Notes from the hire company visit.

They place prize machines in pubs, holiday parks and bowling halls, and swap them every few weeks. They want a coin-operated claw crane at which two people play side by side, each with a claw of their own. We would build 200 a year. It is a middle-priced product: it has to draw players, but they do compare quotes.

- **Size:** at most 2.0 m wide, 1.35 m deep with the cord plugged in, and 2.65 m high. Loading doors are 2.4 m high and 1.3 m wide, so anything taller must come off with hand tools. At most 400 kg, for the tail lift, and it must roll.
- **Play:** each claw covers at least 450 by 400 mm, crosses that in under 3 s, and lifts plush of 0.5 kg, up to 220 mm across. A game every 25 s, 12 hours a day.
- **Prizes:** 200 N on the play surface, 30 N on any display shelf, and 300 litres of spares locked inside.
- **Abuse:** players lean on the controls with 500 N and shove the top with 250 N. An arm through the prize door must not reach the prizes.
- **Supply:** 230 V, 400 W in play, on their IEC C13 cord sets. IEC 60335-2-82 applies.
- **Surroundings:** indoors, 5 to 35 °C, with dust and plush fluff.
- **Their own parts:** coin validators (cut-out 44 by 104 mm, M4 bolts at 58 by 118 mm, 105 mm deep) and 19 mm cam locks with flats 16 mm apart.
- **Running it:** staff set the grip and read the game counts behind a lock. A fitter changes a motor on site.

We have the usual works for this trade: woodworking, machining, sheet metal, welding, plastics and painting. Our suppliers cover castings, mouldings, glass, extrusions, springs, motors and electronics.

---

**What hire life asks for**

Three loads shape the cabinet: 500 N on the controls, 250 N at the roof, and a ride on a tail lift every few weeks. The crane's own loads are small. A claw of about 0.8 kg with a 0.5 kg prize is 13 N on the cord.

I make the cabinet 1800 wide and 920 deep, with the consoles standing out in front. A wooden box is the obvious alternative, but 18 mm board weighs 13.5 kg/m² and its edges break up in vans. Steel sheet of 1.2 mm weighs 9.4 kg/m². So the walls are folded DC01, spot-welded at flanges, with powder on top. The base's four outer corners are stitch-welded and ground. Liners that carry little are 0.8 mm. Three S235 channels run from front to rear on top of the floor sheet, each on two braked 100 kg casters. At 200 a year laser and press brake need no tools of their own, which asks for simple bends and open corners.

The lit arrow and its panda stand on the roof at 2092 mm and reach 2385. That clears a loading door by only 15 mm, so they are one unit on three screws and can come off once their lamp lead is freed.

**Two cranes under one roof**

One long bridge with two carriages would save rails, but both players would then move front to back together. It would also sag. The front rod carries about 25 N at mid-span. A 12 mm rod 694 long gives 25 × 694³ / (48 × 210 000 × 1018) = 0.8 mm; one across both stations, 1556 long, gives about 9 mm. I therefore hang two separate gantries from the canopy, each with rails 737 apart.

Each bridge runs front to back over 450 mm and its carriage runs across over 503 mm. Toothed belts would hold position better, but the player steers by eye and nothing needs to know where the claw is. Rubber-tyred acetal wheels on the round rods do the job, and they slip when something jams. Both driven wheels of a bridge sit on one shaft, which keeps it square. Steel keepers and pins reach under rails and rods with about 1 mm of play, so a bump in the van cannot lift a wheel out of its 4 mm groove.

A 48 V, 10 W gearmotor turns at 300 rpm, and a brass pinion of 18 teeth drives an acetal cog of 36. That is 150 rpm on a rolling diameter of 28 mm, or 220 mm/s. On the bridge, 0.25 N m at the axle is 0.25 / 0.014 = 18 N against 2 N of drag, and the tyres hold 0.8 × 44 = 35 N. The carriage needs 1.5 N; its tyres slip at 14 N, well before the 45 N of a stalled motor reaches the gears.

The winch has a self-locking worm motor, so the claw stays up when the power goes, though its grip opens. Its 0.35 N m on a 14 mm cord radius is 25 N, twice the load. The cord passes under a pulley on a sprung arm. When the claw lands, the arm drops and trips a switch, and at the top the claw lifts a striker against another.

**The claw**

A motor could close the prongs, but staff want to set the grip, and a solenoid does that with voltage alone. Its plunger travels 30 mm and lifts a hub. Three prongs of 4 mm stainless wire are riveted to the hub and hang on pairs of links, so they swing inward. I estimate 1 to 2.5 N at each tip through the stroke, still to be tested.

Heat decides the duty. Full grip is 46² / 24 = 88 W for 2.4 s, and the ride home is at most 15² / 24 = 9 W for 4 s. Over a 25 s game that averages 10 W. A coil for 15% duty at 48 V bears 14 W. It also has a thermal cut-out in its winding and a fuse of its own.

**Where players lean**

The controls want a coloured acrylic top. Acrylic of 5 mm over the console's 116 mm opening would see about 20 MPa before any hole is cut, against 10 to 15 MPa that it stands for years. So the load goes into a 3 mm S235 plate that spans 171 mm between two ribs, with 2 mm of acrylic on it as an overlay. The moment is about 105 N mm per mm of width, which gives 6 × 105 / 9 = 70 MPa. If the cut-outs double that, it is still below the yield of 235. A 2 mm plate would pass 300 at the cut-outs.

The joystick hangs on four clinch studs flush in that plate. I allow for 200 N sideways, 70 mm up: 14 N m, or 175 N a stud.

**Keeping arms out, and mains in**

Each prize falls through an open chute in the deck into a bin, and the player reaches it through a 300 mm ring with an inward flap. Behind the panel the flap is nearly as wide as the bin. Pushed open by 80 degrees it meets a rubber-edged baffle and closes the way up. A 250 mm ball against the rear wall has its near side 335 mm from the hinge, and the flap sweeps 324, so the prize cannot jam it.

The coin bay sits between the stations. A welded partition splits it: cash, boards, counters and grip knobs are in front behind the coin door; inlet, terminals and supplies are behind a screwed hatch. Everything above the deck runs at 48 V or less. Each station has its own supply of 6.5 A at 48 V, against 5.8 A with the coil on and all three motors stalled.

The harness climbs inside an outer upright, hangs in a loop to the bridge, and in a second loop to the carriage. The claw's lead has to be coiled to follow 620 mm of travel; the model has only a plain short loop yet.

**Building and servicing it**

Base, deck, rear frame, canopy and consoles are welded and coated separately. The base gets its electrics while its top is open, then the deck is screwed in. The rear frame, side panes and corner posts follow. The cranes are built on the bench and hung in the canopy, which then lands on flat faces. The sliding glass doors lift in last. For a motor change on the carriage, both covers come off, with two screws each. Each motor there has only two screws, on the side away from its gear. The gear's radius is 19 mm, and the heads of two more would reach to 17 from its axis, under the teeth. The two that hold the motor sit 38 from that axis, where a key gets at them. A stalled winch motor twists with 0.45 N m, which is 450 / (2 × 14) = 16 N a screw. The traverse motor leaves sideways through a slot, because there is no room to draw its shaft back.

**Against the brief**

- Width 1.80 m, depth 1.21 m with the cord in, height 2.39 m: met. Through the loading door, without the arrow, 2.09 by 1.11 m: met.
- Rolling: met, on six casters. Mass: met. I budget 280 kg, but the pieces add up to nearly 322, so it has to be weighed.
- Field 503 by 450 mm between the rubber stops, at least 490 by 437 between the limit switches, and 2.3 s for the longer way: met.
- Lifting 0.5 kg: met by the winch. Holding it depends on the plush: to be tested. On the ride home, 15 V gives only (15/46)² = 11% of the pull at the same gap, against an opening spring of up to 3.7 N. That hold must be worked out, and the voltage raised within the coil's 14 W if it fails.
- Prize of 220 mm: it fits chute, bin and ring. But the claw lets go with the prize 10 to 25 mm over the chute's front edge, so it has to slip in: to be tested. The front bumpers must grow by 25 mm to clear the edge, which leaves at least 412 mm between the limit switches.
- A game every 25 s: met on coil heat. Wear over 12-hour days: to be tested.
- Play surface with 200 N: met, at about 5 MPa with all of it on one bay of the 5 mm acrylic. Shelves with 30 N: I expect under 4 mm of sag, to be tested.
- Spares: about 380 litres behind two locked rear doors, met.
- 500 N on the controls: met in the plate by the sum above. The console's shell and ribs and the wall behind them: to be tested.
- 250 N at the roof: it does not tip, with 520 N m against 280 × 9.81 × 0.376 = 1030. Sway: to be tested.
- Arm through the prize door: to be tested. The open flap leaves 17 mm on one side, which stops an arm but perhaps not a wire. Half open, it leaves much more below the baffle, so the test must cover that too.
- Power: two coils, winches and boards take 250 W and the lights 79 W. At an assumed 85% efficiency that is about 390 W with both claws lifting at once, too close to 400 to call: to be tested. If it goes over, the boards must make the claws lift in turn.
- C13 cord, validators, and cam locks on the three steel doors: met. The two glass doors take plunger locks instead, which the hire company has yet to agree to. IEC 60335-2-82, and running at 5 to 35 °C in dust and fluff: to be tested.
- Setting the grip and reading counts behind a lock: met. A motor change on site: to be tested, and so is whether two screws hold each carriage motor through a stall and a ride in the van.
- Price: not costed.

Some weak spots stay open. There is no emergency stop, and the mains switch is at the rear: unless the hire company confirms that staff can always reach the plug, a switch must go on the front. Spares are loaded from behind, so the machine must be rolled off the wall. Covers are the cranes' only defence against fluff.

design.py (build123d, millimetres) builds the pieces and their assembly, and ends with product, the parts list, where each made piece names the folder of its shop programs. Its other words: bodies: what moves as one, the first standing still; joins: how the copies of a body hold; joints: a tree, each at 0 in the pose drawn; flexible: thin and springy; stops: copies that meet at the end of a range; loops: pins that close a linkage; couples: gears, screws, belts and cables; followers: pushed along until they touch; springs: their two ends; cables: drawn only; order: each copy with the way it comes from, and how far; show: about six seconds of the product at work; bends: pressed aside as the other moves; carries: the load of its use; yearly: how many are made in a year; spec: the ratings, loads, sizes and flows of such a product; drives: what moves each axis; tools: tool points with their payload. Part 1 of 5:

FILE: design.py
"""Two-player claw crane: a steel cabinet with a glass showcase, and two gantry cranes with solenoid claws."""

import math
from functools import cache

from build123d import *


# ---------------------------------------------------------------- stock and holes
SHEET, PLATE = 1.2, 3  # cabinet sheet, crane plate; both bend at a radius of one thickness
CLEAR = {3: 3.4, 4: 4.5, 5: 5.5, 6: 6.6, 8: 9}  # ISO 273 clearance holes
CORE = {3: 2.5, 4: 3.3, 5: 4.2, 6: 5, 8: 6.8}  # tap drills
PILOT, PASS = 2.6, 4  # holes for the 3.5 tapping screws
EDGE = 0.4  # lead-in chamfer
SIGN_TAP, ROD_TAP, SPACER_TAP, BASE_TAP, PLUNGER_TAP = 10, 12, 9, 6, 10  # depths of blind threads
PLAY, TIGHT = 0.04, 0.04  # off a turned shaft that runs or slips in a reamed hole; on what is pressed in
STOUT = 2  # sheet of the parts that a hand can force: keepers, strikes and console backers
THIN = 0.8  # liners that carry no load: prize bins, baffles, partition and the wall behind the mirrors

# ---------------------------------------------------------------- cabinet
HALF_W, HALF_D = 900, 460
IN_W, IN_D = HALF_W - SHEET, HALF_D - SHEET
Z_BASE, Z_DECK, Z_RIM, Z_EAVE, Z_ROOF = 80, 860, 900, 1985, 2092
Z_FLOOR, Z_UNDER_DECK = Z_BASE + SHEET, Z_DECK - SHEET
ROUND = 58  # lower corners of the base, upper corners of the canopy
RIM_FRONT, RIM_REAR, RIM_SIDE = -415, 340, 860  # inner edges of the base's rim
RIM_BAR_H, RIM_BAR_T = 30, 2  # a flat bar on edge, welded to both side walls, carries the rear rims of base and canopy
DECK_SIDE, DECK_FRONT, DECK_REAR = RIM_SIDE - 1, RIM_FRONT + 1, RIM_REAR - 1
EAVE_FRONT, EAVE_SIDE = -390, 830  # inner edges of the canopy's rim
LIP = 20  # spot-welded flanges
CORNER = 2 * SHEET + 0.6  # two flanges end so far short of their corner
CHANNEL_W, CHANNEL_H, CHANNEL_WALL = 90, 30, 2  # three channels from the front wall to the rear, each on two casters
CASTER_XS, CASTER_Y, CASTER_BOLTS, CASTER_PLATE, CASTER_PAD = (-730, 0, 730), 400, 56, 76, 8
CASTER_D, CASTER_TRAIL = 60, 24
CASTER_PAD_HOLE = 56  # lightens the pad between its threads
FLOOR_HALF, Z_CHANNEL = CASTER_XS[-1], Z_FLOOR + CHANNEL_H  # floor and side panels meet under the outer channels
CASTERS = [(x, s * CASTER_Y) for s in (-1, 1) for x in CASTER_XS]
BEAM, TUBE_WALL = 30, 1.5
DECK_BEAM_YS, DECK_SCREW_XS = (-60, 250), (-700, -250, 250, 700)
BAY_HALF = 215  # coin bay between the bulkheads
BAY_FRONT, BAY_DEPTH, Z_BOARD_SHELF, Z_CASH_SHELF, SHELF_RIM = -420, 320, 180, 400, 25
TRAY_HALF, TRAY_H, TRAY_SCREWS = 150, 30, [(-125, 0), (125, 0)]
BOARD_W, BOARD_D, BOARD_T, BOARD_INSET, BOARD_YS, STANDOFF_H = 190, 120, 1.6, 5, (-70, 70), 8
PLUGS = {"supply": (-78, 50), "gantry": (35, 49), "console": (-62, -52), "coin": (-22, -52), "sensors": (16, -52), "service": (50, -52),
         "speaker": (-45, 52)}  # on the board
CASH_W, CASH_D, CASH_H, CASH_X = 140, 220, 70, 75
SERVICE_Y, SERVICE_Z, SERVICE_H = -260, 590, 150  # meters and knobs behind the coin door
COUNTERS, COUNTER_CUT, COUNTER_SCREWS = [(s * 135, z) for s in (-1, 1) for z in (45, 5)], (42, 26), 54
METERS, METER_CUT = [(-50, 25), (50, 25)], (42, 42)
KNOBS = [(s * x, -45) for s in (-1, 1) for x in (40, 85, 130)]
SUPPLY_AT, SUPPLY_SIZE, SUPPLY_SCREWS = (180, 300), (200, 110, 50), 216  # y, z on a bulkhead
SPEAKER_AT, SPEAKER_SCREWS = (120, -30), 80  # they sound down through the floor
BLOCK_AT, TILT_AT, MODULE_SCREWS = (370, 190), (-10, 400), 70
BAY_PORT, HARNESS_PORT, PORT_D = (-340, 745), (-20, 520), 45
PARTITION_Y, SUPPLY_PORT_X, LIGHT_PORT_Z = 35, 175, 570  # shuts cash and boards off from the mains bay
HATCH_Z, HATCH_SIZE, HATCH_LAP, HATCH_STUD = 460, (380, 440), 20, (100, 420)  # behind the supplies
PLUG_AT = (-300, 560)
MOUTH, MOUTH_DEPTH, INLET_PINS = [(-12, -21), (12, -21), (12, -9), (8, -5), (-8, -5), (-12, -9)], 13, [(-7, -15), (7, -15), (0, -11)]  # IEC 60320 C13 and C14
CONNECTOR_L, CONNECTOR_DROP = 40, 13
INLET_Z, INLET_CUT, INLET_SCREWS, EARTH_AT = 200, (28, 48), 40, (90, 160)  # IEC 60320 C14
INLET_DEEP, BOOT_WALL, BOOT_ROOM, BOOT_GRIP = 30, 2.5, 22, 1.6  # an insulating boot, stretched by 6%, covers its terminals

# ---------------------------------------------------------------- doors
DOOR_Z, DOOR_H, DOOR_RETURN, DOOR_GAP, DOOR_PIVOT, DOOR_SWING = 425.5, 511, 22, 2, 12, 98
DOOR_STUD_IN, LUG_STUD, STUD_D, LUG_T = 50, (13, 15), 4, 0.8  # earth straps across the hinges
COIN_DOOR_W, STORE_DOOR_W, STORE_DOOR_EDGE = 350, 560, 815  # storage doors
LOCK_IN, LOCK_D, LOCK_FLATS, KEEPER_REACH, CAM_PLAY = 29, 19, 16, 8, 0.6  # 19 mm double-flat cam lock
PIN_D, PIN_GROOVE = 6, 5  # DIN 6799 5
PIN_GRIP = PLATE + DOOR_GAP + SHEET
ACCEPTOR_X, ACCEPTOR_Z, ACCEPTOR_FACE, ACCEPTOR_CUT, ACCEPTOR_BOLTS = 43, 577, (76, 138), (44, 104), (58, 118)

# ---------------------------------------------------------------- prize doors and consoles
STATION_X = 515
RING_Z, RING_OD, RING_ID, RING_T, RING_RIM, RING_GUARD = 338, 375, 300, 10, 5, 2  # the ring hides the sheet's edge by RING_GUARD
RING_GROOVE_R, RING_GROOVE_W, RING_GROOVE_DEPTH = 165, 8, 3  # for the LED ring
DASH_R, DASH_W, DASH_ANGLE, DASHES = 169, 8, 30, 6
HINGE_SCREW_X, HINGE_Z, HINGE_Y, HINGE_LEAF = 30, 166, 4.5, 1.5
RING_SCREWS = [(-HINGE_SCREW_X, 175), (HINGE_SCREW_X, 175), (-145, -102), (145, -102)]
FLAP_D, FLAP_T, FLAP_TOP, FLAP_SCREW_Z, FLAP_SWING = 316, 4, 161, 139, 80
FLAP_WING = 310  # behind the panel the flap is as wide as its bin, so that it shuts the chute as it opens
BIN_X, BIN_W, BIN_BACK = 587, 494, 45  # a prize of 250 lies clear of the flap's sweep
BAFFLE_TOP, BAFFLE_LIP, TRIM_D, TRIM_REACH = 690, 40, 10, 310  # the open flap meets the baffle's trim so far from its hinge
SENSOR_AT, SENSOR_SCREWS, BIN_PORT = (-240, 700), 260, (-440, RING_Z)
SENSOR_EYES, EYE_D = [(k * 55, 0) for k in range(-2, 3)], 10  # five beams across the chute
CHUTE_IN, CHUTE_OUT, CHUTE_FRONT, CHUTE_REAR = 525, 830, -400, -80
THROAT_H = 100  # it leads a prize past the cross beam into the bin
CONSOLE_Z, CONSOLE_W, CONSOLE_H, CONSOLE_D, LENS_T, LENS_RIM = 746, 560, 124, 174, 10, 6
CONSOLE_BOLTS, CONSOLE_PORT_X = [(x, z) for x in (-150, 150) for z in (-40, 40)], 225
BACKER_H, BACKER_FLANGE = 110, 30  # carries a console across its prize bin
PANEL_W, OVERLAY_T, PANEL_SCREWS = 436, 2, [(x, y) for x in (-205, 205) for y in (-14, -160)]
PANEL_T = PLATE + OVERLAY_T  # acrylic on a steel plate
STICK_AT, STICK_BOLTS, STICK_HOLE, STICK_H, STICK_SWING, STICK_PLATE = (-135, -88), (84, 40), 26, 63, 12, 2
BUTTON_AT, BUTTON_HOLE, BUTTON_TRAVEL = (92, -80), 25, 3
DISPLAY_AT, DISPLAY_CUT, DISPLAY_SCREWS = (5, -48), (46, 30), 60
DISPLAY_WINDOW, DISPLAY_WINDOW_R, STICK_STUD_L = (DISPLAY_CUT[0], 36), 5, 12  # in the steel plate

# ---------------------------------------------------------------- platform
POST, Z_POST, Z_TABLE, TOP_T = 40, 1072, 1050, 5
TABLE_FRONT, TABLE_MID, TABLE_REAR, TABLE_X, TABLE_END = -370, 0, 300, 462, 834
POSTS = [(x, TABLE_FRONT) for x in (-TABLE_X, 0, TABLE_X)] + [(s * TABLE_END, y) for s in (-1, 1) for y in (TABLE_MID, TABLE_REAR)]
CLIP_L, CLIP_W, CLIP_IN = 80, 26, 65
CLIPS = [(CLIP_IN, TABLE_FRONT), (TABLE_X - CLIP_IN, TABLE_FRONT), (TABLE_END - CLIP_IN, TABLE_MID)]
NOTCH_Y, NOTCH_R = TABLE_MID - BEAM / 2, 14  # the platform is open over both chutes
SIDE_BEAM_L = NOTCH_Y - TABLE_FRONT - POST / 2

# ---------------------------------------------------------------- showcase
BACK_Y, BACK_SCREW_Y, BACK_SCREW_PITCH = 435, 449, 600
UPRIGHT_W, UPRIGHT_Y, CHEEK_Y, CHEEK_R = 64, 345, 260, 55
UPRIGHT_X, UPRIGHT_SEAM = IN_W - UPRIGHT_W / 2, (UPRIGHT_Y + BACK_Y) / 2  # two channels, welded toe to toe
FOOT_Y, FOOT_L, FOOT_W, FOOT_H, FOOT_BOLT_IN, FOOT_BOLTS = 389, 78, 32, 28, 19, 54  # the uprights are bolted at both ends
NUT_BAR_W, NUT_BAR_T, MIRROR_IN = 30, 4, FOOT_H + 4
SLOT_W, SLOT_H, SLOT_PITCH, SLOT_FIRST, SLOTS = 4, 16, 32, 1130, 21
HARNESS_X, HARNESS_Z, HARNESS_HOLE, RISER_Y = 13, 1865, 16, 390
SHELF_ZS, SHELF_Y, SHELF_T, SHELF_LIP, SHELF_END = (1504, 1728), 260, 4, 110, 882
SHELF_REAR_LIP = 40  # a low lip between the uprights stiffens the rear edge
HOOK_DROP, BRACKET_H, BRACKET_FLANGE, BRACKET_SCREW, BRACKET_LOCK = 30, 95, 24, (14, 300), (13, -85)
BRACKET_X = 0.3  # off the middle of its slot
GLASS_T, MIRROR_T, GLASS_X, GLASS_Y = 5, 3, 890, -450
CORNER_T, CORNER_LEG, CORNER_R = 8, 90, 10
POST_SCREW_INS, POST_BORE, POST_HOLE, POST_WASHER = (34, 76), 20, 5.5, 1  # screws from inside base and canopy go into the posts' ends, through wide holes
DOWEL_D, DOWEL_HOLE, DOWEL_IN = 8, 8.2, 12  # steel cross dowels take their threads
PANE_FROM, PANE_TO, GLAZING_H, GLAZING_FOOT, GLAZING_SCREW_X, GLAZING_SCREW_IN = -358, 338, 15, 869, 875, 90
GASKET_T, PANE_H = 1.5, 1075  # a pane stands on rubber and has 3.8 free above it
WEB = 1.6  # walls of the aluminium profiles
TRACK_HALF, TRACK_YS, TRACK_H, HEAD_TRACK_H, TRACK_FOOT = 799, (-449, -437), 17, 22, -416
TRACK_SCREW_Y, TRACK_SCREW_XS, STRIKE_SCREW_XS = -421, (-400, 0, 400), (758, 786)
SILL_GROOVE, RUN_PLAY = 6, 1  # a door lifts over the sill's walls inside its head track, and only nylon touches the tracks
SHOE_W, Z_SHOE, Z_GLASS, SHOE_TOP, GLIDE_W, GLIDE_L, GLIDE_IN = 10, 918, 930, 948, 6.2, 50, 24
Z_SILL, GLASS_TOP, GUIDE_H, GUIDE_CAP = Z_RIM + TRACK_H - SILL_GROOVE, 1973, 11, 1
BUFFER_L, BUFFER_SEAT, SLIDER_W, SLIDER_TRAVEL, SLIDER_OPEN = 30, 3, 845, 690, 540
SLIDER_END = TRACK_HALF - BUFFER_L + GLIDE_IN
GLASS_LOCK_IN, GLASS_LOCK_Z, GLASS_LOCK_FACE, GLASS_LOCK_BOSS = 30, 975, (60, 44), 24
GLASS_LOCK_PROUD = 5  # it passes behind the other door, 7 away
STRIKE_Y, STRIKE_X, STRIKE_W, STRIKE_TOP, STRIKE_CRANK = -429, 772, 40, 992, (930, 955)

# ---------------------------------------------------------------- canopy
SIGN_T, SIGN_Z, SIGN_SCREW_XS = 15, 2045, (-820, -280, 280, 820)
ROOF_BEAM_Z, LAMP_L, LAMP_W, LAMP_T = 2010, 400, 24, 8
VALANCE_T, Z_VALANCE, VALANCE_Y, VALANCE_X, VALANCE_FLANGE, VALANCE_SCREW_IN = 3, 1858, -415, 867, 25, 16
FRONT_VALANCE_HALF, SIDE_VALANCE_HALF, SIDE_VALANCE_Y = 815, 354, -21
FRONT_VALANCE_SCREW_XS, SIDE_VALANCE_SCREW_XS = (-750, -250, 250, 750), (-280, 280)
ARROW = [(-500, 2095), (465, 2095, 10), (565, 2183, 35), (465, 2271, 10), (-500, 2271, 10)]
ARROW_T, ARROW_FOOT, ARROW_FOOT_END, ARROW_SCREW_XS, ARROW_SCREW_IN = 10, 60, 375, (-450, -60, 330), 48
PANDA = [((-446, 2364), 8, (-411, 2379)),  # the arcs of its outline: where each starts, the fillet there, and its middle; first the crown
         ((-375, 2377), 8, (-338, 2379)), ((-333, 2340), 10, (-315, 2308)),  # ear, shoulder
         ((-306, 2270), 20, (-285, 2251)), ((-293, 2224), 20, (-302, 2205)),  # paw, flank
         ((-316, 2191), 8, (-302, 2171)), ((-299, 2146), 15, (-325, 2145)), ((-348, 2155), 10, (-364, 2148)),  # raised leg, belly
         ((-382, 2144), 6, (-380, 2119)), ((-395, 2099), 16, (-434, 2127)),  # hanging leg
         ((-453, 2170), 12, (-489, 2192)), ((-496, 2240), 20, (-505, 2267)),  # flank, paw
         ((-487, 2282), 10, (-480, 2308)), ((-464, 2330), 10, (-471, 2364))]  # shoulder, ear
PANDA_T, PANDA_FACE_T, PANDA_BORDER, PANDA_WALL = 20, 3, 3, 5
PANDA_LIGHT_AT, PANDA_LIGHT_D = (-400, 2205), 90
MARQUEE_LAMP_XS, MARQUEE_LAMP_IN, SHORT_LAMP_L, SIGN_LAMP_Y = (-390, -130, 220), 22, 200, -440

# ---------------------------------------------------------------- crane: rails, wheels and drives
CRANE_X, GAUGE, Z_RAIL, ROD_D, ROD_DROP = 431, 737, 1968, 12, 83
CLAW_X, CLAW_Y = 666, -300  # both claws are parked over their chutes
Y_RANGE, Z_RANGE, GRIP_STROKE = (-15, 435), 620, 30
SHAFT_D, FLAT_DEPTH = 8, 0.5
CROSS_PIN_D, CROSS_PIN_L = 3, 22  # ISO 8752, through hub and shaft: 0.9 N m bears on the acetal with 4 MPa
JOURNAL_D = SHAFT_D - PLAY  # f7 once it is plated, in the bushes' H7
BUSH_D, BUSH_L, BUSH_FLANGE_D, BUSH_FLANGE, END_PLAY = 12, 8, 16, 2, 0.5  # ISO 2795
WHEEL_D, WHEEL_ROOT, WHEEL_W, GROOVE_R, HUB_D, HUB_L = 36, 28, 14, 6.2, 24, 9
TYRE_SEAT, TYRE_W, TYRE_PROUD, TYRE_SAG = 24, 7, 1, 0.3  # a rubber tyre, stretched by a tenth, stands out of the groove's root, and the weight dents it
BEARING_D, BEARING_W, BEARING_RINGS = 22, 7, (12.5, 19)  # 608 in each idler wheel
BEARING_SEAT = SHAFT_D + 0.005  # k5
KEEPER_W, KEEPER_L, KEEPER_TOP, KEEPER_GAP, KEEPER_SCREWS = 18, 39, 19, 1, [(-4.5, 13), (4.5, 13)]  # reaches under a rail or rod
WHEEL_RISE = (WHEEL_ROOT + ROD_D) / 2
WHEEL_HUB = WHEEL_W / 2 + HUB_L
MODULE, PINION_Z, COG_Z, BACKLASH, GEAR_W, PINION_HUB_D, PINION_L = 1, 18, 36, 0.1, 8, 15, 16
GEAR_CENTRES, COG_L = MODULE * (PINION_Z + COG_Z) / 2, GEAR_W + HUB_L
GEAR_GAP = BUSH_FLANGE + END_PLAY
MOTOR_D, MOTOR_L, MOTOR_BOSS, MOTOR_SHAFT_D, MOTOR_SHAFT_L, MOTOR_PCD = 37, 70, 12, 6, 21, 28
MOTOR_SCREWS = [(MOTOR_PCD / 2 * math.cos(a), MOTOR_PCD / 2 * math.sin(a)) for a in map(math.radians, range(45, 360, 90))]
FAR_SCREWS = [(u, v) for u, v in MOTOR_SCREWS if u < 0]  # u runs toward the cog, which would cover the other two on the carriage
WORM_BOX, WORM_DEEP, WORM_CAN, WORM_CAN_L, WORM_OFFSET = (-14, 20, -30, 18), 32, 31, 55, 9  # the winch's motor, about its shaft
SWITCH_SIZE, SWITCH_HOLES, LEVER_TIP = (27.8, 15.9, 10.3), [(-11.1, -5.15), (11.1, 5.15)], (18, 14)  # V-series: its lever trips after 2.8 to 5.2
LONG_TIP, LONG_PRESS = (30, 22), 9.3  # at the ends of travel: it trips after 3 to 6, and has 4 left when the rubber touches

# ---------------------------------------------------------------- crane: bridge, about the middle between its rails
END_OUT = GAUGE / 2 - WHEEL_HUB - END_PLAY - BUSH_FLANGE
END_IN = END_OUT - PLATE
WHEELBASE, END_HALF, END_TOP, END_BOTTOM, END_TAB, END_TAB_HALF = 90, 82, 44, -111, 23.5, 22
BUMPER_D, BUMPER_L, BUMPER_REACH = 30, 40, WHEELBASE / 2 + 16.9
X_BUFFER_L, X_BUFFER_AT = 28, (42, -100)  # it gives 3.3 under the carriage at full speed, and has 4.5
Y_MOTOR_AT = (-WHEELBASE / 2 + GEAR_CENTRES, WHEEL_RISE)
MOTOR_POST_L, MOTOR_POSTS = 24, [(11, 26), (11, 4), (-24, -8)]
HOOD_L, HOOD_YS, HOOD_SKIRT, HOOD_SCREWS = 106, (-70, 70), -16, [(-24, 36), (24, 36)]
HOOD_TOP = END_TOP + CORNER
JUNCTION_AT, JUNCTION_SIZE, JUNCTION_PITCH, GROMMET_AT = (-15, -56), (44, 22, 15), 56, (42, -56)
P_CLIP_W, P_CLIP_T, P_CLIP_BORE, P_CLIP_REACH = 9.5, 1.2, 3, 8  # one on each end plate, in the spare hole of the lowest motor post
P_CLIP_AT, P_CLIP_R = (-MOTOR_POSTS[-1][0], MOTOR_POSTS[-1][1]), P_CLIP_BORE / 2 + P_CLIP_T
SPAN_Z = 10  # between the clips the inner switch's lead crosses the bridge, high over the carriage

# ---------------------------------------------------------------- crane: carriage, about the cord at the rods' height
WINCH_PLATE_Y, SPACER_L, SPACER = 12, 75, 10
GEAR_PLATE_Y = WINCH_PLATE_Y + PLATE + SPACER_L
GEAR_Y = GEAR_PLATE_Y + PLATE + GEAR_GAP
ROD_YS = (WINCH_PLATE_Y - GEAR_GAP - WHEEL_HUB, GEAR_Y + COG_L + WHEEL_HUB)
BRIDGE_Y, ROD_HALF = sum(ROD_YS) / 2, (ROD_YS[1] - ROD_YS[0]) / 2
CAR_HALF, CAR_TOP, CAR_BOTTOM, AXLE_X = 66, 36, -103, 42
SPACERS = [(-CAR_HALF + SPACER / 2, -96), (CAR_HALF - SPACER / 2, -96), (0, 27)]
COVER_HALF, COVER_D, COVER_TOP, COVER_BOTTOM, COVER_SEAM, COVER_SCREW = CAR_HALF + SHEET, 68, -10, -110, 47, 12
X_HALF = END_IN - X_BUFFER_L - COVER_HALF
DRUM_AT, DRUM_CORE, DRUM_D, DRUM_W, CORD_D = (AXLE_X, -30), 26, 38, 12, 2
X_MOTOR_AT, Z_MOTOR_AT = (-AXLE_X, WHEEL_RISE - GEAR_CENTRES), (AXLE_X, DRUM_AT[1] - GEAR_CENTRES)
PULLEY_D, PULLEY_R, PULLEY_W, PULLEY_L, SLEEVE_D, SLEEVE_HEAD = 24, 10, 8, 9.8, 6, 1
EXIT_AT, ARM_Z, ARM_Y = (PULLEY_R, -23), -65, 6
ARM_PIVOT, ARM_PULLEY, ARM_HOOK, ARM_TOE = (-25, ARM_Z), (3 * PULLEY_R, ARM_Z), (-58, ARM_Z), (48, -79.5)
ARM_W, ARM_SWING, SPRING_POST, ARM_SPRING = 12, 4.6, (-58, -25), (0.7, 6)
STOP_RISE, STOP_REACH = ARM_W / 2 + 2, 20
GUARD_GAP, GUARD_L = 0.6, 25  # pins so near the rims keep a slack cord in its grooves
ARM_GUARD_ANGLES, EXIT_GUARD_ANGLE, DRUM_GUARD_ANGLE = (220, 325), 105, 315
STOP_PINS = [(14, ARM_Z + STOP_RISE),  # the cord pulls the arm against the first, its spring against the second
             (ARM_PIVOT[0] - STOP_REACH, ARM_Z + (STOP_RISE + STOP_REACH * math.sin(math.radians(ARM_SWING))) / math.cos(math.radians(ARM_SWING)))]
CAR_JUNCTION_AT, LEAD_X, LEAD_Y, WIRE_HOLE, WIRE_HOLES = (0, -84), 48, 16, 8, [(-54, -83), (7, -78)]
STRIKER_HEAD, STRIKER_LIFT, STRIKER_SPRING, STRIKER_GROOVE = 20, 5.5, (0.5, 11), 7
STRIKER_SEAT = CAR_BOTTOM + PLATE + BUSH_FLANGE
STRIKER_STOP = (6, STRIKER_SEAT + PLATE + STRIKER_LIFT + 2)  # a pin takes the winch's stall, not the switch
SLACK_SWITCH_AT = (ARM_TOE[0] - LEVER_TIP[0] + 2, ARM_TOE[1] - LEVER_TIP[1])  # the arm's toe lies on its lever
TOP_SWITCH_AT = (-LEVER_TIP[0] - 3, STRIKER_SEAT + PLATE + LEVER_TIP[1])  # its lever lies on the striker's head
CLAW_TOP = -120

# ---------------------------------------------------------------- claw, about the top of its cap
TUBE_D, TUBE_ID, CLAW_L, PLUG_FLANGE, CAP_L, BASE_L = 38, 35, 117, 2, 15, 12
CAP_SCREW_Z, BASE_SCREW_Z, LEAD_Z, KNOT_ROOM = -9, -110, -9, (25, 11)  # the cap holds the cord's knot and the lead's splice
GLAND_D, GLAND_THREAD, GLAND_FLATS, GLAND_L, TAIL_AT, TAIL_HOLE = 8, 6, 11, 14, (-10.5, 0), 3.5  # the coil's tails come up through the pole
CORE_D, STEM_D, POLE_L, POLE_FLANGE, COIL_L, FLUX_RING_T = 16, 10, 5, 3, 50, 6
FLUX_BORE, BOBBIN_NECK = 18, (17.9, 5.5)  # the bobbin's neck runs on into the flux ring, and keeps the plunger in the middle of its gap
SHIM_T, FOAM_T, FOAM_GAP = 0.5, 3, 2  # the shim keeps the plunger from sticking to the pole, the foam holds the stack down
COLLAR_D, COLLAR_H, COLLAR_Z, LUG_W, PRONG_ANGLES = 47, 14, -65, 2, (60, 180, 300)
WIRE_D, ARM_L, ARM_RISE = 4, 38, 33  # a prong is bent from wire; its arm rises from the hub to the knee
BLADE_T, BLADE_W, BLADE_RUN = 0.4 * WIRE_D, 1.96 * WIRE_D, 1.2 * WIRE_D  # its arm and its tip are pressed flat, and run out into the round
HEEL_L, KNEE_LAND, NECK_L = 4, 6.5, 5  # the arm's flat past its two rivets, and from there to the first bend
SPOON_L, TIP_L = 17, 24  # the tip's flat, and its straight
ELBOW, SHANK_L, BOW = (83, 6), 49, (52, 80)  # the two bends, as angle and radius, and the straight between them
LINK_PIN, HUB_PIN = (30, COLLAR_Z), (14, -162)  # radius and height of the rivets
KNEE = (HUB_PIN[0] + ARM_L * math.cos(math.radians(ARM_RISE)), HUB_PIN[1] + ARM_L * math.sin(math.radians(ARM_RISE)))
LINK_L, LINK_W, LINK_T, RIVET_D, RIVET_HOLE = math.dist(LINK_PIN, KNEE), 8, 1.5, 2.5, 2.6
LINK_GRIP = LUG_W + 2 * LINK_T + 0.2
HUB_H, HUB_CORE, HUB_ARM, HUB_REACH = 8, 8, 6, 18.5
HUB_SLOT, HUB_SLOT_END = 2, 7.5  # each arm is a fork for a prong
GRIP_Z = -210  # the middle of a prize in the claw
HUB_TOP = HUB_PIN[1] + HUB_H / 2
PLUNGER_SPRING, SPRING_ROOM = (0.7, 11.8), (12.5, 7)  # long and soft, it reaches up into the base: 3.7 N when shut


# ================================================================ sketches and features

X, Y, Z = Vector(1, 0, 0), Vector(0, 1, 0), Vector(0, 0, 1)


def outline(corners):
    """A face through corners (u, v), or (u, v, radius) where they are round."""
    runs = []
    for before, corner, after in zip([corners[-1], *corners], corners, [*corners[1:], corners[0]]):
        at = Vector(*corner[:2])
        if len(corner) < 3 or not corner[2]:
            runs.append((at,))
            continue
        back, on = (Vector(*before[:2]) - at).normalized(), (Vector(*after[:2]) - at).normalized()
        half, radius = math.acos(back.dot(on)) / 2, corner[2]
        reach, rise = radius / math.tan(half), radius / math.sin(half) - radius
        runs.append((at + back * reach, at + (back + on).normalized() * rise, at + on * reach))
    edges = []
    for run, following in zip(runs, [*runs[1:], runs[0]]):
        if len(run) == 3:
            edges.append(Edge.make_three_point_arc(*run))
        if (following[0] - run[-1]).length > 1e-6:
            edges.append(Edge.make_line(run[-1], following[0]))
    return Face(Wire(edges))


def folded(points, t=SHEET, radius=None):
    """The section of a sheet that lies to the left of the way through points; a third number is that bend's inside radius."""
    ways = [(Vector(*b[:2]) - Vector(*a[:2])).normalized() for a, b in zip(points, points[1:])]
    near, far = [], []
    for point, arriving, leaving in zip(points, [ways[0], *ways], [*ways, ways[-1]]):
        shift = Z.cross(arriving + leaving) * (t / (1 + arriving.dot(leaving)))
        turn, inside = arriving.cross(leaving).Z, point[2] if len(point) > 2 else radius or t
        radii = (0, 0) if abs(turn) < 1e-9 else (inside + t, inside) if turn > 0 else (inside, inside + t)
        near.append((point[0], point[1], radii[0]))
        far.append((point[0] + shift.X, point[1] + shift.Y, radii[1]))
    return outline(near + far[::-1])


def rect(u0, u1, v0, v1, r=0):
    return outline([(u0, v0, r), (u1, v0, r), (u1, v1, r), (u0, v1, r)])


def rects(size, spots=((0, 0),), r=0):
    return [rect(u - size[0] / 2, u + size[0] / 2, v - size[1] / 2, v + size[1] / 2, r) for u, v in spots]


def discs(d, spots=((0, 0),)):
    return [Face(Wire.make_circle(d / 2, Plane((u, v, 0)))) for u, v in spots]


def stadium(length, height):
    with BuildSketch() as sketch:
        SlotOverall(length, height)
    return sketch.face()


def grid(us, vs):
    return [(u, v) for u in us for v in vs]


def around(at, du, dv=0):
    """Two spots du apart, or the four corners of du by dv, about at."""
    return grid((at[0] - du / 2, at[0] + du / 2), (at[1] - dv / 2, at[1] + dv / 2) if dv else (at[1],))


def both(spots):
    """The spots and their mirror images."""
    return [(s * u, v) for s in (-1, 1) for u, v in spots]


def turned_by(spots, angle, at=(0, 0)):
    c, s = math.cos(math.radians(angle)), math.sin(math.radians(angle))
    return [(at[0] + u * c - v * s, at[1] + u * s + v * c) for u, v in spots]


def pad(faces, axis, start, end, mode=Mode.ADD, turn=0):
    """Extrudes faces from start to end along "x" (drawn in y, z), "y" (in x, z) or "z" (in x, y), turned about z."""
    plane, way = {"x": (Plane.YZ.offset(start), X), "y": (Plane.XZ.offset(-start), Y), "z": (Plane.XY.offset(start), Z)}[axis]
    faces = faces if isinstance(faces, list) else [faces]
    extrude([Rot(0, 0, turn) * (plane.location * face) for face in faces], amount=end - start, dir=way.rotate(Axis.Z, turn), mode=mode)


def cut(faces, axis, start, end, turn=0):
    pad(faces, axis, start, end, Mode.SUBTRACT, turn)


def holes(d, spots, axis, start, end, turn=0):
    cut(discs(d, spots), axis, start, end, turn)


def blind_tap(d, depth, at, way):
    """A thread of that depth into a face, and its tap drill three pitches deeper."""
    core, deep = CORE[d] / 2, depth + 3 * (d - CORE[d])
    section = outline([(0, 0), (d / 2, 0), (d / 2, depth), (core, depth), (core, deep), (0, deep + core * math.tan(math.radians(31)))])
    plane = Plane(at, z_dir=way)
    revolve(plane.location * (Plane.XZ.location * section), Axis(at, way), mode=Mode.SUBTRACT)


def blind_hole(d, depth, at, way):
    """A drilled hole of that depth, and the drill's point."""
    section = outline([(0, 0), (d / 2, 0), (d / 2, depth), (0, depth + d / 2 * math.tan(math.radians(31)))])
    revolve(Plane(at, z_dir=way).location * (Plane.XZ.location * section), Axis(at, way), mode=Mode.SUBTRACT)


def spun(corners, mode=Mode.ADD):
    """Revolves the half section through corners (radius, z) about z."""
    revolve(Plane.XZ.location * outline(corners), Axis.Z, mode=mode)


def stepped(steps, bore=0, start=0, edge=EDGE):
    """The half section of a turned piece from steps (diameter, up to z), with lead-in chamfers at its ends and mouths."""
    corners, z = [], start
    for d, top in steps:
        corners += [(d / 2, z), (d / 2, top)]
        z = top
    first, last, r = corners[0][0], corners[-1][0], bore / 2
    inside = [(r + edge, z), (r, z - edge), (r, start + edge), (r + edge, start)] if bore else [(0, z), (0, start)]
    return [(first - edge, start), (first, start + edge), *corners[1:-1], (last, z - edge), (last - edge, z), *inside]


def hexagon(flats):
    return outline(turned_by([(flats / math.sqrt(3), 0)], 0) + [turned_by([(flats / math.sqrt(3), 0)], a)[0] for a in range(60, 360, 60)])


def gear_outline(teeth):
    """Involute teeth of 20 degrees, the first on +x."""
    pitch = MODULE * teeth / 2
    base, tip, root = pitch * math.cos(math.radians(20)), pitch + MODULE, pitch - 1.25 * MODULE

    def involute(r):
        a = math.acos(min(base / r, 1))
        return math.tan(a) - a

    def flank(r, centre, side):
        a = centre + side * ((math.pi * MODULE / 2 - BACKLASH) / (2 * pitch) + involute(pitch) - involute(r))
        return Vector(r * math.cos(a), r * math.sin(a))

    edges, step = [], 2 * math.pi / teeth
    for k in range(teeth):
        a, radii = k * step, (root, pitch - MODULE / 8, tip)
        edges += [Edge.make_three_point_arc(*(flank(r, a, -1) for r in radii)), Edge.make_line(flank(tip, a, -1), flank(tip, a, 1)),
                  Edge.make_three_point_arc(*(flank(r, a, 1) for r in radii[::-1])), Edge.make_line(flank(root, a, 1), flank(root, a + step, -1))]
    return Face(Wire(edges))


def other_hand(shape):
    """The mirror image of a piece, as a piece of its own."""
    with BuildPart() as part:
        add(shape)
        mirror(about=Plane.YZ, mode=Mode.REPLACE)
    return part.part


# ================================================================ base: built about the middle of the floor

CASTER_HOLES = [spot for at in CASTERS for spot in around(at, CASTER_BOLTS, CASTER_BOLTS)]
STATIONS = (-STATION_X, STATION_X)
POST_SCREWS = both([(GLASS_X - u, GLASS_Y + CORNER_T / 2) for u in POST_SCREW_INS])
FEET = [(s * x, s * way) for s in (-1, 1) for x, way in ((UPRIGHT_W / 2, 1), (UPRIGHT_X - UPRIGHT_W / 2, -1))]  # an upright's side, and the way its foot points
FOOT_XS, FOOT_YS = [x + way * FOOT_BOLT_IN for x, way in FEET], (FOOT_Y - FOOT_BOLTS / 2, FOOT_Y + FOOT_BOLTS / 2)
GLAZING_SCREWS = [(GLAZING_SCREW_X, PANE_FROM + GLAZING_SCREW_IN), (GLAZING_SCREW_X, PANE_TO - GLAZING_SCREW_IN)]
TRACK_SCREWS = grid(TRACK_SCREW_XS, [TRACK_SCREW_Y])
STRIKE_SCREWS = both(grid(STRIKE_SCREW_XS, [TRACK_SCREW_Y]))
HEAD_TRACK_SCREWS = TRACK_SCREWS + STRIKE_SCREWS[::2]
BACK_SCREWS = both(around((IN_W / 2, BACK_SCREW_Y), BACK_SCREW_PITCH))
HATCH_SCREWS = grid([s * (HATCH_SIZE[0] - HATCH_LAP) / 2 for s in (-1, 1)], [HATCH_Z + k * (HATCH_SIZE[1] - HATCH_LAP) / 2 for k in (-1, 0, 1)])
RISER_PORTS = grid((-UPRIGHT_X, 0, UPRIGHT_X), [RISER_Y])


def base_outline():
    return outline([(-HALF_W, Z_BASE, ROUND), (HALF_W, Z_BASE, ROUND), (HALF_W, Z_RIM), (-HALF_W, Z_RIM)])


def vents(z):
    """Two banks of slots; none lies above the inlet."""
    return rects((90, 5), grid((-110, 110), range(z, z + 70, 14)), 2)


def door_openings(width, centres):
    return rects((width + 2 * DOOR_GAP, DOOR_H + 2 * DOOR_GAP), grid(centres, [DOOR_Z]), 2)


@cache
def make_front_panel():
    with BuildPart() as part:
        pad(folded([(RIM_FRONT, Z_RIM), (-HALF_D, Z_RIM), (-HALF_D, Z_BASE)]), "x", -HALF_W, HALF_W)
        pad(base_outline(), "y", -HALF_D, 0, Mode.INTERSECT)
        face = ("y", -HALF_D, -IN_D)
        cut(door_openings(COIN_DOOR_W, [0]), *face)
        for x in STATIONS:
            inward = -math.copysign(1, x)
            holes(RING_ID + 2 * RING_GUARD, [(x, RING_Z)], *face)
            holes(CLEAR[4], turned_by(RING_SCREWS, 0, (x, RING_Z)), *face)
            holes(RING_GROOVE_W, [(x + inward * RING_GROOVE_R, RING_Z)], *face)
            holes(CLEAR[6], turned_by(CONSOLE_BOLTS, 0, (x, CONSOLE_Z)), *face)
            holes(PORT_D, [(x + inward * CONSOLE_PORT_X, CONSOLE_Z)], *face)
        holes(PILOT, TRACK_SCREWS + STRIKE_SCREWS, "z", Z_RIM - SHEET, Z_RIM)
        holes(POST_HOLE, POST_SCREWS, "z", Z_RIM - SHEET, Z_RIM)
    return part.part


@cache
def make_rear_panel():
    with BuildPart() as part:
        pad(folded([(HALF_D, Z_BASE), (HALF_D, Z_RIM), (RIM_REAR, Z_RIM)]), "x", -HALF_W, HALF_W)
        pad(base_outline(), "y", 0, HALF_D, Mode.INTERSECT)
        face = ("y", IN_D, HALF_D)
        cut(door_openings(STORE_DOOR_W, [s * (STORE_DOOR_EDGE - STORE_DOOR_W / 2) for s in (-1, 1)]), *face)
        cut(rects(INLET_CUT, [(0, INLET_Z)], 1), *face)
        holes(PILOT, around((0, INLET_Z), INLET_SCREWS) + HATCH_SCREWS, *face)
        holes(CLEAR[4], [EARTH_AT], *face)
        cut(rects([side - 2 * HATCH_LAP for side in HATCH_SIZE], [(0, HATCH_Z)], 10) + vents(700), *face)
        holes(PILOT, BACK_SCREWS, "z", Z_RIM - SHEET, Z_RIM)
        holes(CLEAR[6], grid(FOOT_XS, FOOT_YS), "z", Z_RIM - SHEET, Z_RIM)
        holes(PORT_D, RISER_PORTS, "z", Z_RIM - SHEET, Z_RIM)
    return part.part


RIM_BAR_HALF, RIM_BAR_Y = IN_W, RIM_REAR + RIM_BAR_T / 2


@cache
def make_rim_bar():
    with BuildPart() as part:
        pad(rects((RIM_BAR_T, RIM_BAR_H)), "x", -RIM_BAR_HALF, RIM_BAR_HALF)
    return part.part


@cache
def make_service_hatch():
    with BuildPart() as part:
        through = ("y", HALF_D, HALF_D + SHEET)
        pad(rects(HATCH_SIZE, [(0, HATCH_Z)], 8), *through)
        cut(vents(290), *through)
        holes(PASS, HATCH_SCREWS, *through)
        holes(STUD_D, [HATCH_STUD], *through)
    return part.part


@cache
def make_right_side_panel():
    with BuildPart() as part:
        pad(folded([(FLOOR_HALF, Z_BASE), (HALF_W, Z_BASE, ROUND - SHEET), (HALF_W, Z_RIM), (RIM_SIDE, Z_RIM)]), "y", -IN_D, IN_D)
        relief = Z_RIM - 3 * SHEET
        cut([rect(-IN_D, RIM_FRONT + 1, relief, Z_RIM), rect(RIM_REAR - 1, IN_D, relief, Z_RIM)], "x", RIM_SIDE, HALF_W)
        holes(PILOT, GLAZING_SCREWS, "z", Z_RIM - SHEET, Z_RIM)
        holes(CLEAR[8], [at for at in CASTER_HOLES if at[0] > FLOOR_HALF], "z", Z_BASE, Z_FLOOR)
    return part.part


@cache
def make_left_side_panel():
    return other_hand(make_right_side_panel())


@cache
def make_floor():
    with BuildPart() as part:
        pad(folded([(-IN_D, Z_BASE + LIP), (-IN_D, Z_BASE), (IN_D, Z_BASE), (IN_D, Z_BASE + LIP)]), "x", -FLOOR_HALF, FLOOR_HALF)
        cut(rects((CHANNEL_W + 1, 2 * CORNER), grid(CASTER_XS, (-IN_D, IN_D))), "z", Z_BASE, Z_BASE + LIP)  # the notches locate the channels
        holes(CLEAR[8], CASTER_HOLES, "z", Z_BASE, Z_FLOOR)
        cut(rects((60, 6), both(grid(SPEAKER_AT[:1], [SPEAKER_AT[1] + 12 * k for k in range(-2, 3)])), 2), "z", Z_BASE, Z_FLOOR)
        holes(PILOT, both(around(SPEAKER_AT, SPEAKER_SCREWS, SPEAKER_SCREWS)), "z", Z_BASE, Z_FLOOR)
    return part.part


@cache
def make_floor_channel():
    """The walls stand on its ends, 84 outside the wheels: 81 N m on an uneven floor and at a sill, or 80 MPa."""
    with BuildPart() as part:
        half = CHANNEL_W / 2
        pad(folded([(-half, CHANNEL_H), (-half, 0), (half, 0), (half, CHANNEL_H)], CHANNEL_WALL), "y", -IN_D, IN_D)
        holes(CLEAR[8], [spot for s in (-1, 1) for spot in around((0, s * CASTER_Y), CASTER_BOLTS, CASTER_BOLTS)], "z", 0, CHANNEL_WALL)
    return part.part


@cache
def make_caster_pad():
    with BuildPart() as part:
        pad(rects((CASTER_PLATE + 4, CASTER_PLATE + 4), r=4), "z", 0, CASTER_PAD)
        holes(8, around((0, 0), CASTER_BOLTS, CASTER_BOLTS), "z", 0, CASTER_PAD)
        holes(CASTER_PAD_HOLE, [(0, 0)], "z", 0, CASTER_PAD)
    return part.part


@cache
def make_bulkhead():
    with BuildPart() as part:
        through, top = ("x", 0, SHEET), Z_UNDER_DECK - BEAM
        pad(folded([(LIP, top), (0, top), (0, Z_FLOOR), (LIP, Z_FLOOR)]), "y", CORNER - IN_D, IN_D - CORNER)
        pad(folded([(LIP, IN_D), (0, IN_D), (0, -IN_D), (LIP, -IN_D)]), "z", Z_BASE + LIP + 1, top - CORNER)
        cut(rect(7, LIP, DOOR_Z - 30, DOOR_Z + 30), "y", -IN_D, IN_D)  # room for the doors' keepers
        holes(PORT_D, [BAY_PORT, HARNESS_PORT], *through)
        holes(PILOT, around(SUPPLY_AT, SUPPLY_SCREWS) + around(BLOCK_AT, MODULE_SCREWS) + around(TILT_AT, MODULE_SCREWS), *through)
    return part.part


@cache
def make_bay_shelf():
    """Folded down all round: the lips at front and rear carry two full cash boxes."""
    with BuildPart() as part:
        pan(BAY_HALF, BAY_DEPTH / 2, SHELF_RIM)
        holes(PILOT, TRAY_SCREWS, "z", 0, SHEET)
    return part.part


PARTITION_PORTS = both([(SUPPLY_PORT_X, SUPPLY_AT[1])]) + [(0, LIGHT_PORT_Z)]


@cache
def make_partition():
    with BuildPart() as part:
        pad(folded([(-BAY_HALF, LIP), (-BAY_HALF, 0), (BAY_HALF, 0), (BAY_HALF, LIP)], THIN), "z", Z_CHANNEL, Z_UNDER_DECK - BEAM - CORNER)
        holes(PORT_D, PARTITION_PORTS, "y", 0, THIN)
    return part.part


def pan(half_x, half_y, height, t=SHEET):
    """A tray on z = 0 with its four walls folded up and open corners."""
    pad(folded([(-half_x, height), (-half_x, 0), (half_x, 0), (half_x, height)], t), "y", -half_y + CORNER, half_y - CORNER)
    pad(folded([(-half_y, height), (-half_y, 0), (half_y, 0), (half_y, height)], t), "x", -half_x + CORNER, half_x - CORNER)


BOARD_HOLES = grid([k * (BOARD_W / 2 - BOARD_INSET) for k in (-1, 0, 1)], [k * (BOARD_D / 2 - BOARD_INSET) for k in (-1, 1)])
STANDOFFS = [spot for y in BOARD_YS for spot in turned_by(BOARD_HOLES, 0, (0, y))]


@cache
def make_board_tray():
    with BuildPart() as part:
        pan(TRAY_HALF, TRAY_HALF, TRAY_H)
        holes(4.2, STANDOFFS, "z", 0, SHEET)  # for M3 clinch standoffs
        holes(PASS, TRAY_SCREWS, "z", 0, SHEET)
    return part.part


@cache
def make_cash_box():
    with BuildPart() as part:
        pan(CASH_W / 2, CASH_D / 2, CASH_H)
        cut(rects((70, 20), [(0, CASH_H - 22)], 9), "y", -CASH_D / 2, -CASH_D / 2 + SHEET)  # hand hole
    return part.part


@cache
def make_service_panel():
    with BuildPart() as part:
        pad(folded([(-BAY_HALF, LIP), (-BAY_HALF, 0), (BAY_HALF, 0), (BAY_HALF, LIP)]), "z", -SERVICE_H / 2, SERVICE_H / 2)
        cut(rects(COUNTER_CUT, COUNTERS, 1) + rects(METER_CUT, METERS, 1), "y", 0, SHEET)
        holes(PILOT, [spot for at in COUNTERS + METERS for spot in around(at, COUNTER_SCREWS)], "y", 0, SHEET)
        holes(CLEAR[8], KNOBS, "y", 0, SHEET)
    return part.part


def square_tube(side, axis, start, end):
    pad(rects((side, side), r=2 * TUBE_WALL), axis, start, end)
    cut(rects((side - 2 * TUBE_WALL, side - 2 * TUBE_WALL), r=TUBE_WALL), axis, start, end)


def top_pilots(xs):
    holes(PILOT, grid(xs, [0]), "z", 0, BEAM / 2)


@cache
def make_cross_beam():
    with BuildPart() as part:
        square_tube(BEAM, "x", -IN_W, IN_W)
        top_pilots(DECK_SCREW_XS)
    return part.part


def bin_wall(corners):
    pad(folded(corners, THIN), "z", Z_CHANNEL, Z_UNDER_DECK)
    through = ("x", -BIN_W / 2 - THIN, BIN_W / 2 + THIN)
    cut(rects((BEAM + 1, 2 * BEAM), [(DECK_BEAM_YS[0], Z_UNDER_DECK)]), *through)  # seats the cross beam
    holes(EYE_D, turned_by(SENSOR_EYES, 0, SENSOR_AT), *through)
    holes(CLEAR[3], around(SENSOR_AT, SENSOR_SCREWS), *through)
    holes(HARNESS_HOLE, [BIN_PORT], *through)


@cache
def make_prize_bin():
    """Left side and back; the right side is a sheet of its own, as so deep a U does not leave the press brake."""
    with BuildPart() as part:
        half = BIN_W / 2
        bin_wall([(-half - LIP, -IN_D), (-half, -IN_D), (-half, BIN_BACK), (half, BIN_BACK), (half, BIN_BACK + LIP)])
    return part.part

@cache
def make_bin_side():
    with BuildPart() as part:
        half = BIN_W / 2
        bin_wall([(half, BIN_BACK + LIP), (half, -IN_D), (half + LIP, -IN_D)])
    return part.part


TRIM_AT = turned_by([(FLAP_T - HINGE_Y + TRIM_D / 2, -TRIM_REACH)], FLAP_SWING, (HINGE_Y - IN_D, RING_Z + HINGE_Z))[0]


@cache
def make_baffle():
    """Roofs the well behind the flap: with the flap pushed against it, no arm or wire reaches the chute."""
    with BuildPart() as part:
        half, y, z = BIN_W / 2, TRIM_AT[0] + THIN / 2, TRIM_AT[1]
        pad(folded([(y, z), (y, z + BAFFLE_LIP), (BIN_BACK, BAFFLE_TOP), (BIN_BACK, BAFFLE_TOP + LIP)], THIN), "x", CORNER - half, half - CORNER)
        low = Vector(0, y, z + BAFFLE_LIP)
        slope = Vector(0, BIN_BACK, BAFFLE_TOP) - low
        flanges = folded([(-half, LIP), (-half, 0), (half, 0), (half, LIP)], THIN)
        extrude(Plane(low + slope.normalized() * CORNER, -X, slope).location * flanges, amount=slope.length - 2 * CORNER, dir=slope.normalized())
    return part.part


@cache
def make_console_backer():
    with BuildPart() as part:
        half = BACKER_H / 2
        pad(folded([(BACKER_FLANGE, half), (0, half), (0, -half), (BACKER_FLANGE, -half)], STOUT), "x", -BIN_W / 2, BIN_W / 2)
        holes(CLEAR[6], turned_by(CONSOLE_BOLTS, 0, (STATION_X - BIN_X, 0)), "y", 0, STOUT)
    return part.part


@cache
def make_bin_floor():
    with BuildPart() as part:
        pan(BIN_W / 2, (BIN_BACK + IN_D) / 2, LIP, THIN)
    return part.part


# ================================================================ steel doors: about the middle of the hinge edge, the face on y = 0

def door(width):
    x0, z = -width, DOOR_H / 2
    pad(folded([(x0, DOOR_RETURN), (x0, 0), (0, 0), (0, DOOR_RETURN)]), "z", -z + CORNER, z - CORNER)
    pad(folded([(DOOR_RETURN, z), (0, z), (0, -z), (DOOR_RETURN, -z)]), "x", x0 + CORNER, -CORNER)
    holes(PIN_D + 0.3, [(-DOOR_PIVOT, DOOR_PIVOT)], "z", -z, z)
    holes(STUD_D, [(-DOOR_STUD_IN, DOOR_PIVOT)], "z", -z, z)  # top and bottom, as a door is hung either way up
    cut(Pos(x0 + LOCK_IN, 0) * lock_section(0.3), "y", 0, SHEET)


def lock_section(play=0):
    with BuildSketch() as sketch:
        Circle((LOCK_D + play) / 2)
        Rectangle(LOCK_FLATS + play, 2 * LOCK_D, mode=Mode.INTERSECT)
    return sketch.face()


ACCEPTORS = [(-COIN_DOOR_W / 2 + s * ACCEPTOR_X, ACCEPTOR_Z - DOOR_Z) for s in (-1, 1)]


@cache
def make_coin_door():
    with BuildPart() as part:
        door(COIN_DOOR_W)
        cut(rects(ACCEPTOR_CUT, ACCEPTORS, 2), "y", 0, SHEET)
        holes(CLEAR[4], [spot for at in ACCEPTORS for spot in around(at, *ACCEPTOR_BOLTS)], "y", 0, SHEET)
    return part.part


@cache
def make_storage_door():
    with BuildPart() as part:
        door(STORE_DOOR_W)
    return part.part


@cache
def make_hinge_lug():
    with BuildPart() as part:
        wall = SHEET - DOOR_PIVOT
        pad(folded([(wall, LIP + PLATE), (wall, 0), (10, 0)], PLATE), "x", -20, 20)
        holes(PIN_D + 0.3, [(0, 0)], "z", 0, PLATE)
        holes(STUD_D, both([LUG_STUD]), "y", wall, wall + PLATE)
    return part.part


@cache
def make_door_keeper():
    with BuildPart() as part:
        pad(folded([(-32, SHEET), (-10, SHEET), (-10, DOOR_RETURN), (KEEPER_REACH, DOOR_RETURN)], STOUT), "z", -25, 25)
    return part.part


@cache
def make_hinge_pin():
    with BuildPart() as part:
        groove = -PIN_GRIP - 0.3
        spun(stepped([(PIN_D, groove - 0.75), (PIN_GROOVE, groove), (PIN_D, 0), (10, 2)], start=groove - 3))
    return part.part


# ================================================================ prize doors: about the ring's centre, z toward the player

@cache
def make_light_ring():
    with BuildPart() as part:
        pad(discs(RING_OD), "z", 0, RING_T)
        holes(RING_ID, [(0, 0)], "z", 0, RING_T)
        spun([(RING_GROOVE_R + u, z) for u, z in ((-RING_GROOVE_W / 2, 0), (RING_GROOVE_W / 2, 0), (RING_GROOVE_W / 2, RING_GROOVE_DEPTH),
                                                  (-RING_GROOVE_W / 2, RING_GROOVE_DEPTH))], Mode.SUBTRACT)
        holes(4, RING_SCREWS, "z", 0, RING_T)
    return part.part


@cache
def make_ring_face():
    with BuildPart() as part:
        with BuildSketch():
            Circle(RING_OD / 2 - RING_RIM)
            Circle(RING_ID / 2 + RING_RIM, mode=Mode.SUBTRACT)
            for k in range(DASHES):
                with BuildLine(mode=Mode.PRIVATE) as dash:
                    CenterArc((0, 0), DASH_R, 90 - DASH_ANGLE / 2 + k * 360 / DASHES, DASH_ANGLE)
                SlotArc(dash.wire(), DASH_W, mode=Mode.SUBTRACT)
        extrude(amount=SHEET)
    return part.part


@cache
def make_prize_flap():
    with BuildPart() as part:
        pad(rect(-FLAP_D / 2, FLAP_WING, -FLAP_D / 2, FLAP_TOP, 8), "z", -FLAP_T, 0)
        holes(12, RING_SCREWS[2:], "z", -FLAP_T, 0)  # room for the heads of the ring's screws
        holes(CLEAR[4], around((0, FLAP_SCREW_Z), 2 * HINGE_SCREW_X), "z", -FLAP_T, 0)
    return part.part


# ================================================================ consoles: about the middle of their back

@cache
def make_console_shell():
    with BuildPart() as part:
        pad(stadium(CONSOLE_W, CONSOLE_H), "y", -CONSOLE_D, 0)
        cut(stadium(CONSOLE_W - 2 * SHEET, CONSOLE_H - 2 * SHEET), "y", -CONSOLE_D, 0)
        cut(rect(-0.1, 0.1, -CONSOLE_H, 0), "y", -CONSOLE_D, 0)  # welded seam underneath
        cut(rect(-190, 150, -CONSOLE_D + 34, -24, 8), "z", 0, CONSOLE_H)
        holes(PILOT, PANEL_SCREWS, "z", 0, CONSOLE_H)
    return part.part


@cache
def make_console_rib():
    with BuildPart() as part:
        pad(stadium(CONSOLE_W - 2 * SHEET - 0.2, CONSOLE_H - 2 * SHEET), "y", -PLATE, 0)
        cut(rects((260, 84), r=15) + [Pos(s * 212, 0) * stadium(100, 76) for s in (-1, 1)], "y", -PLATE, 0)
        holes(CLEAR[6], CONSOLE_BOLTS, "y", -PLATE, 0)
    return part.part


@cache
def make_console_lens():
    with BuildPart() as part:
        pad(stadium(CONSOLE_W, CONSOLE_H), "z", 0, LENS_T)
    return part.part


@cache
def make_console_face():
    with BuildPart() as part:
        pad(stadium(CONSOLE_W - 2 * LENS_RIM, CONSOLE_H - 2 * LENS_RIM), "z", 0, SHEET)
    return part.part


def control_sheet(t):
    """The outline and the holes that plate and overlay share."""
    through = ("z", 0, t)
    pad(rect(-PANEL_W / 2, PANEL_W / 2, -CONSOLE_D, -1, 3), *through)
    holes(STICK_HOLE, [STICK_AT], *through)
    holes(BUTTON_HOLE, [BUTTON_AT], *through)
    holes(CLEAR[3], around(DISPLAY_AT, DISPLAY_SCREWS), *through)
    holes(PASS, PANEL_SCREWS, *through)


@cache
def make_control_plate():
    """Reaches from rib to rib, and carries the controls and a leaning player."""
    with BuildPart() as part:
        control_sheet(PLATE)
        cut(rects(DISPLAY_WINDOW, [DISPLAY_AT], DISPLAY_WINDOW_R), "z", 0, PLATE)
        holes(STUD_D, around(STICK_AT, *STICK_BOLTS), "z", 0, PLATE)  # for M4 clinch studs
    return part.part


@cache
def make_control_panel():
    """The overlay: it lies on the plate all over, and hides the heads of the joystick's studs."""
    with BuildPart() as part:
        control_sheet(OVERLAY_T)
        cut(rects(DISPLAY_CUT, [DISPLAY_AT], 1), "z", 0, OVERLAY_T)
    return part.part


# ================================================================ deck and prize platform

DECK_SCREWS = grid(DECK_SCREW_XS, DECK_BEAM_YS)


@cache
def make_deck():
    with BuildPart() as part:
        top = Z_RIM - Z_UNDER_DECK
        pad(folded([(DECK_FRONT, top), (DECK_FRONT, 0), (DECK_REAR, 0)]), "x", -DECK_SIDE, DECK_SIDE)
        cut([rect(*sorted((s * CHUTE_IN, s * CHUTE_OUT)), CHUTE_FRONT, CHUTE_REAR, 2 * SHEET) for s in (-1, 1)], "z", 0, SHEET)
        holes(PASS, DECK_SCREWS, "z", 0, SHEET)
    return part.part


@cache
def make_chute_throat():
    """The inner and the rear wall of a chute, flush with the deck; the left one is turned over."""
    with BuildPart() as part:
        pad(folded([(CHUTE_OUT - CORNER, CHUTE_REAR), (CHUTE_IN, CHUTE_REAR), (CHUTE_IN, CHUTE_FRONT + CORNER)]), "z", -THROAT_H / 2, THROAT_H / 2)
    return part.part


@cache
def make_side_kerb():
    with BuildPart() as part:
        front, rear = DECK_FRONT + SHEET, DECK_REAR - SHEET
        pad(outline([(front, Z_DECK, 2 * SHEET), (rear, Z_DECK), (rear, Z_RIM), (front, Z_RIM)]), "x", -SHEET / 2, SHEET / 2)
    return part.part


@cache
def make_rear_kerb():
    with BuildPart() as part:
        pad(rect(-DECK_SIDE, DECK_SIDE, Z_DECK, Z_RIM), "y", DECK_REAR - SHEET, DECK_REAR)
    return part.part


@cache
def make_platform_post():
    with BuildPart() as part:
        square_tube(POST, "z", 0, Z_POST - Z_DECK)
    return part.part


@cache
def make_front_beam():
    with BuildPart() as part:
        square_tube(BEAM, "x", -(TABLE_X - POST) / 2, (TABLE_X - POST) / 2)
        top_pilots((CLIP_IN - TABLE_X / 2, TABLE_X / 2 - CLIP_IN))
    return part.part


@cache
def make_side_beam():
    with BuildPart() as part:
        square_tube(BEAM, "x", -SIDE_BEAM_L / 2, SIDE_BEAM_L / 2)
    return part.part


@cache
def make_long_beam():
    with BuildPart() as part:
        square_tube(BEAM, "x", POST / 2 - TABLE_END, TABLE_END - POST / 2)
        top_pilots((CLIP_IN - TABLE_END, TABLE_END - CLIP_IN))
    return part.part


@cache
def make_end_beam():
    with BuildPart() as part:
        half = (TABLE_REAR - TABLE_MID - POST) / 2
        square_tube(BEAM, "x", -half, half)
    return part.part


@cache
def make_platform_top():
    with BuildPart() as part:
        notch_x, notch_y, front, post = TABLE_X + BEAM / 2 - 0.5, NOTCH_Y + 0.5, TABLE_FRONT - BEAM / 2, POST + 2
        pad(outline([(0.5, front), (notch_x, front), (notch_x, notch_y, NOTCH_R), (TABLE_END + BEAM / 2, notch_y),
                     (TABLE_END + BEAM / 2, BACK_Y - MIRROR_T - 2), (0.5, BACK_Y - MIRROR_T - 2)]), "z", 0, TOP_T)
        cut(rects((post, post), [at for at in POSTS if at[0] >= 0], 1), "z", 0, TOP_T)
        cut([rect(x - UPRIGHT_W / 2 - 2, x + UPRIGHT_W / 2 + 2, UPRIGHT_Y - 2, BACK_Y, 1) for x in (0, UPRIGHT_X)], "z", 0, TOP_T)
        holes(PASS + 1, CLIPS, "z", 0, TOP_T)
    return part.part


@cache
def make_platform_clip():
    with BuildPart() as part:
        pad(rects((CLIP_L, CLIP_W), r=3), "z", 0, PLATE)
        holes(PASS, [(0, 0)], "z", 0, PLATE)
    return part.part
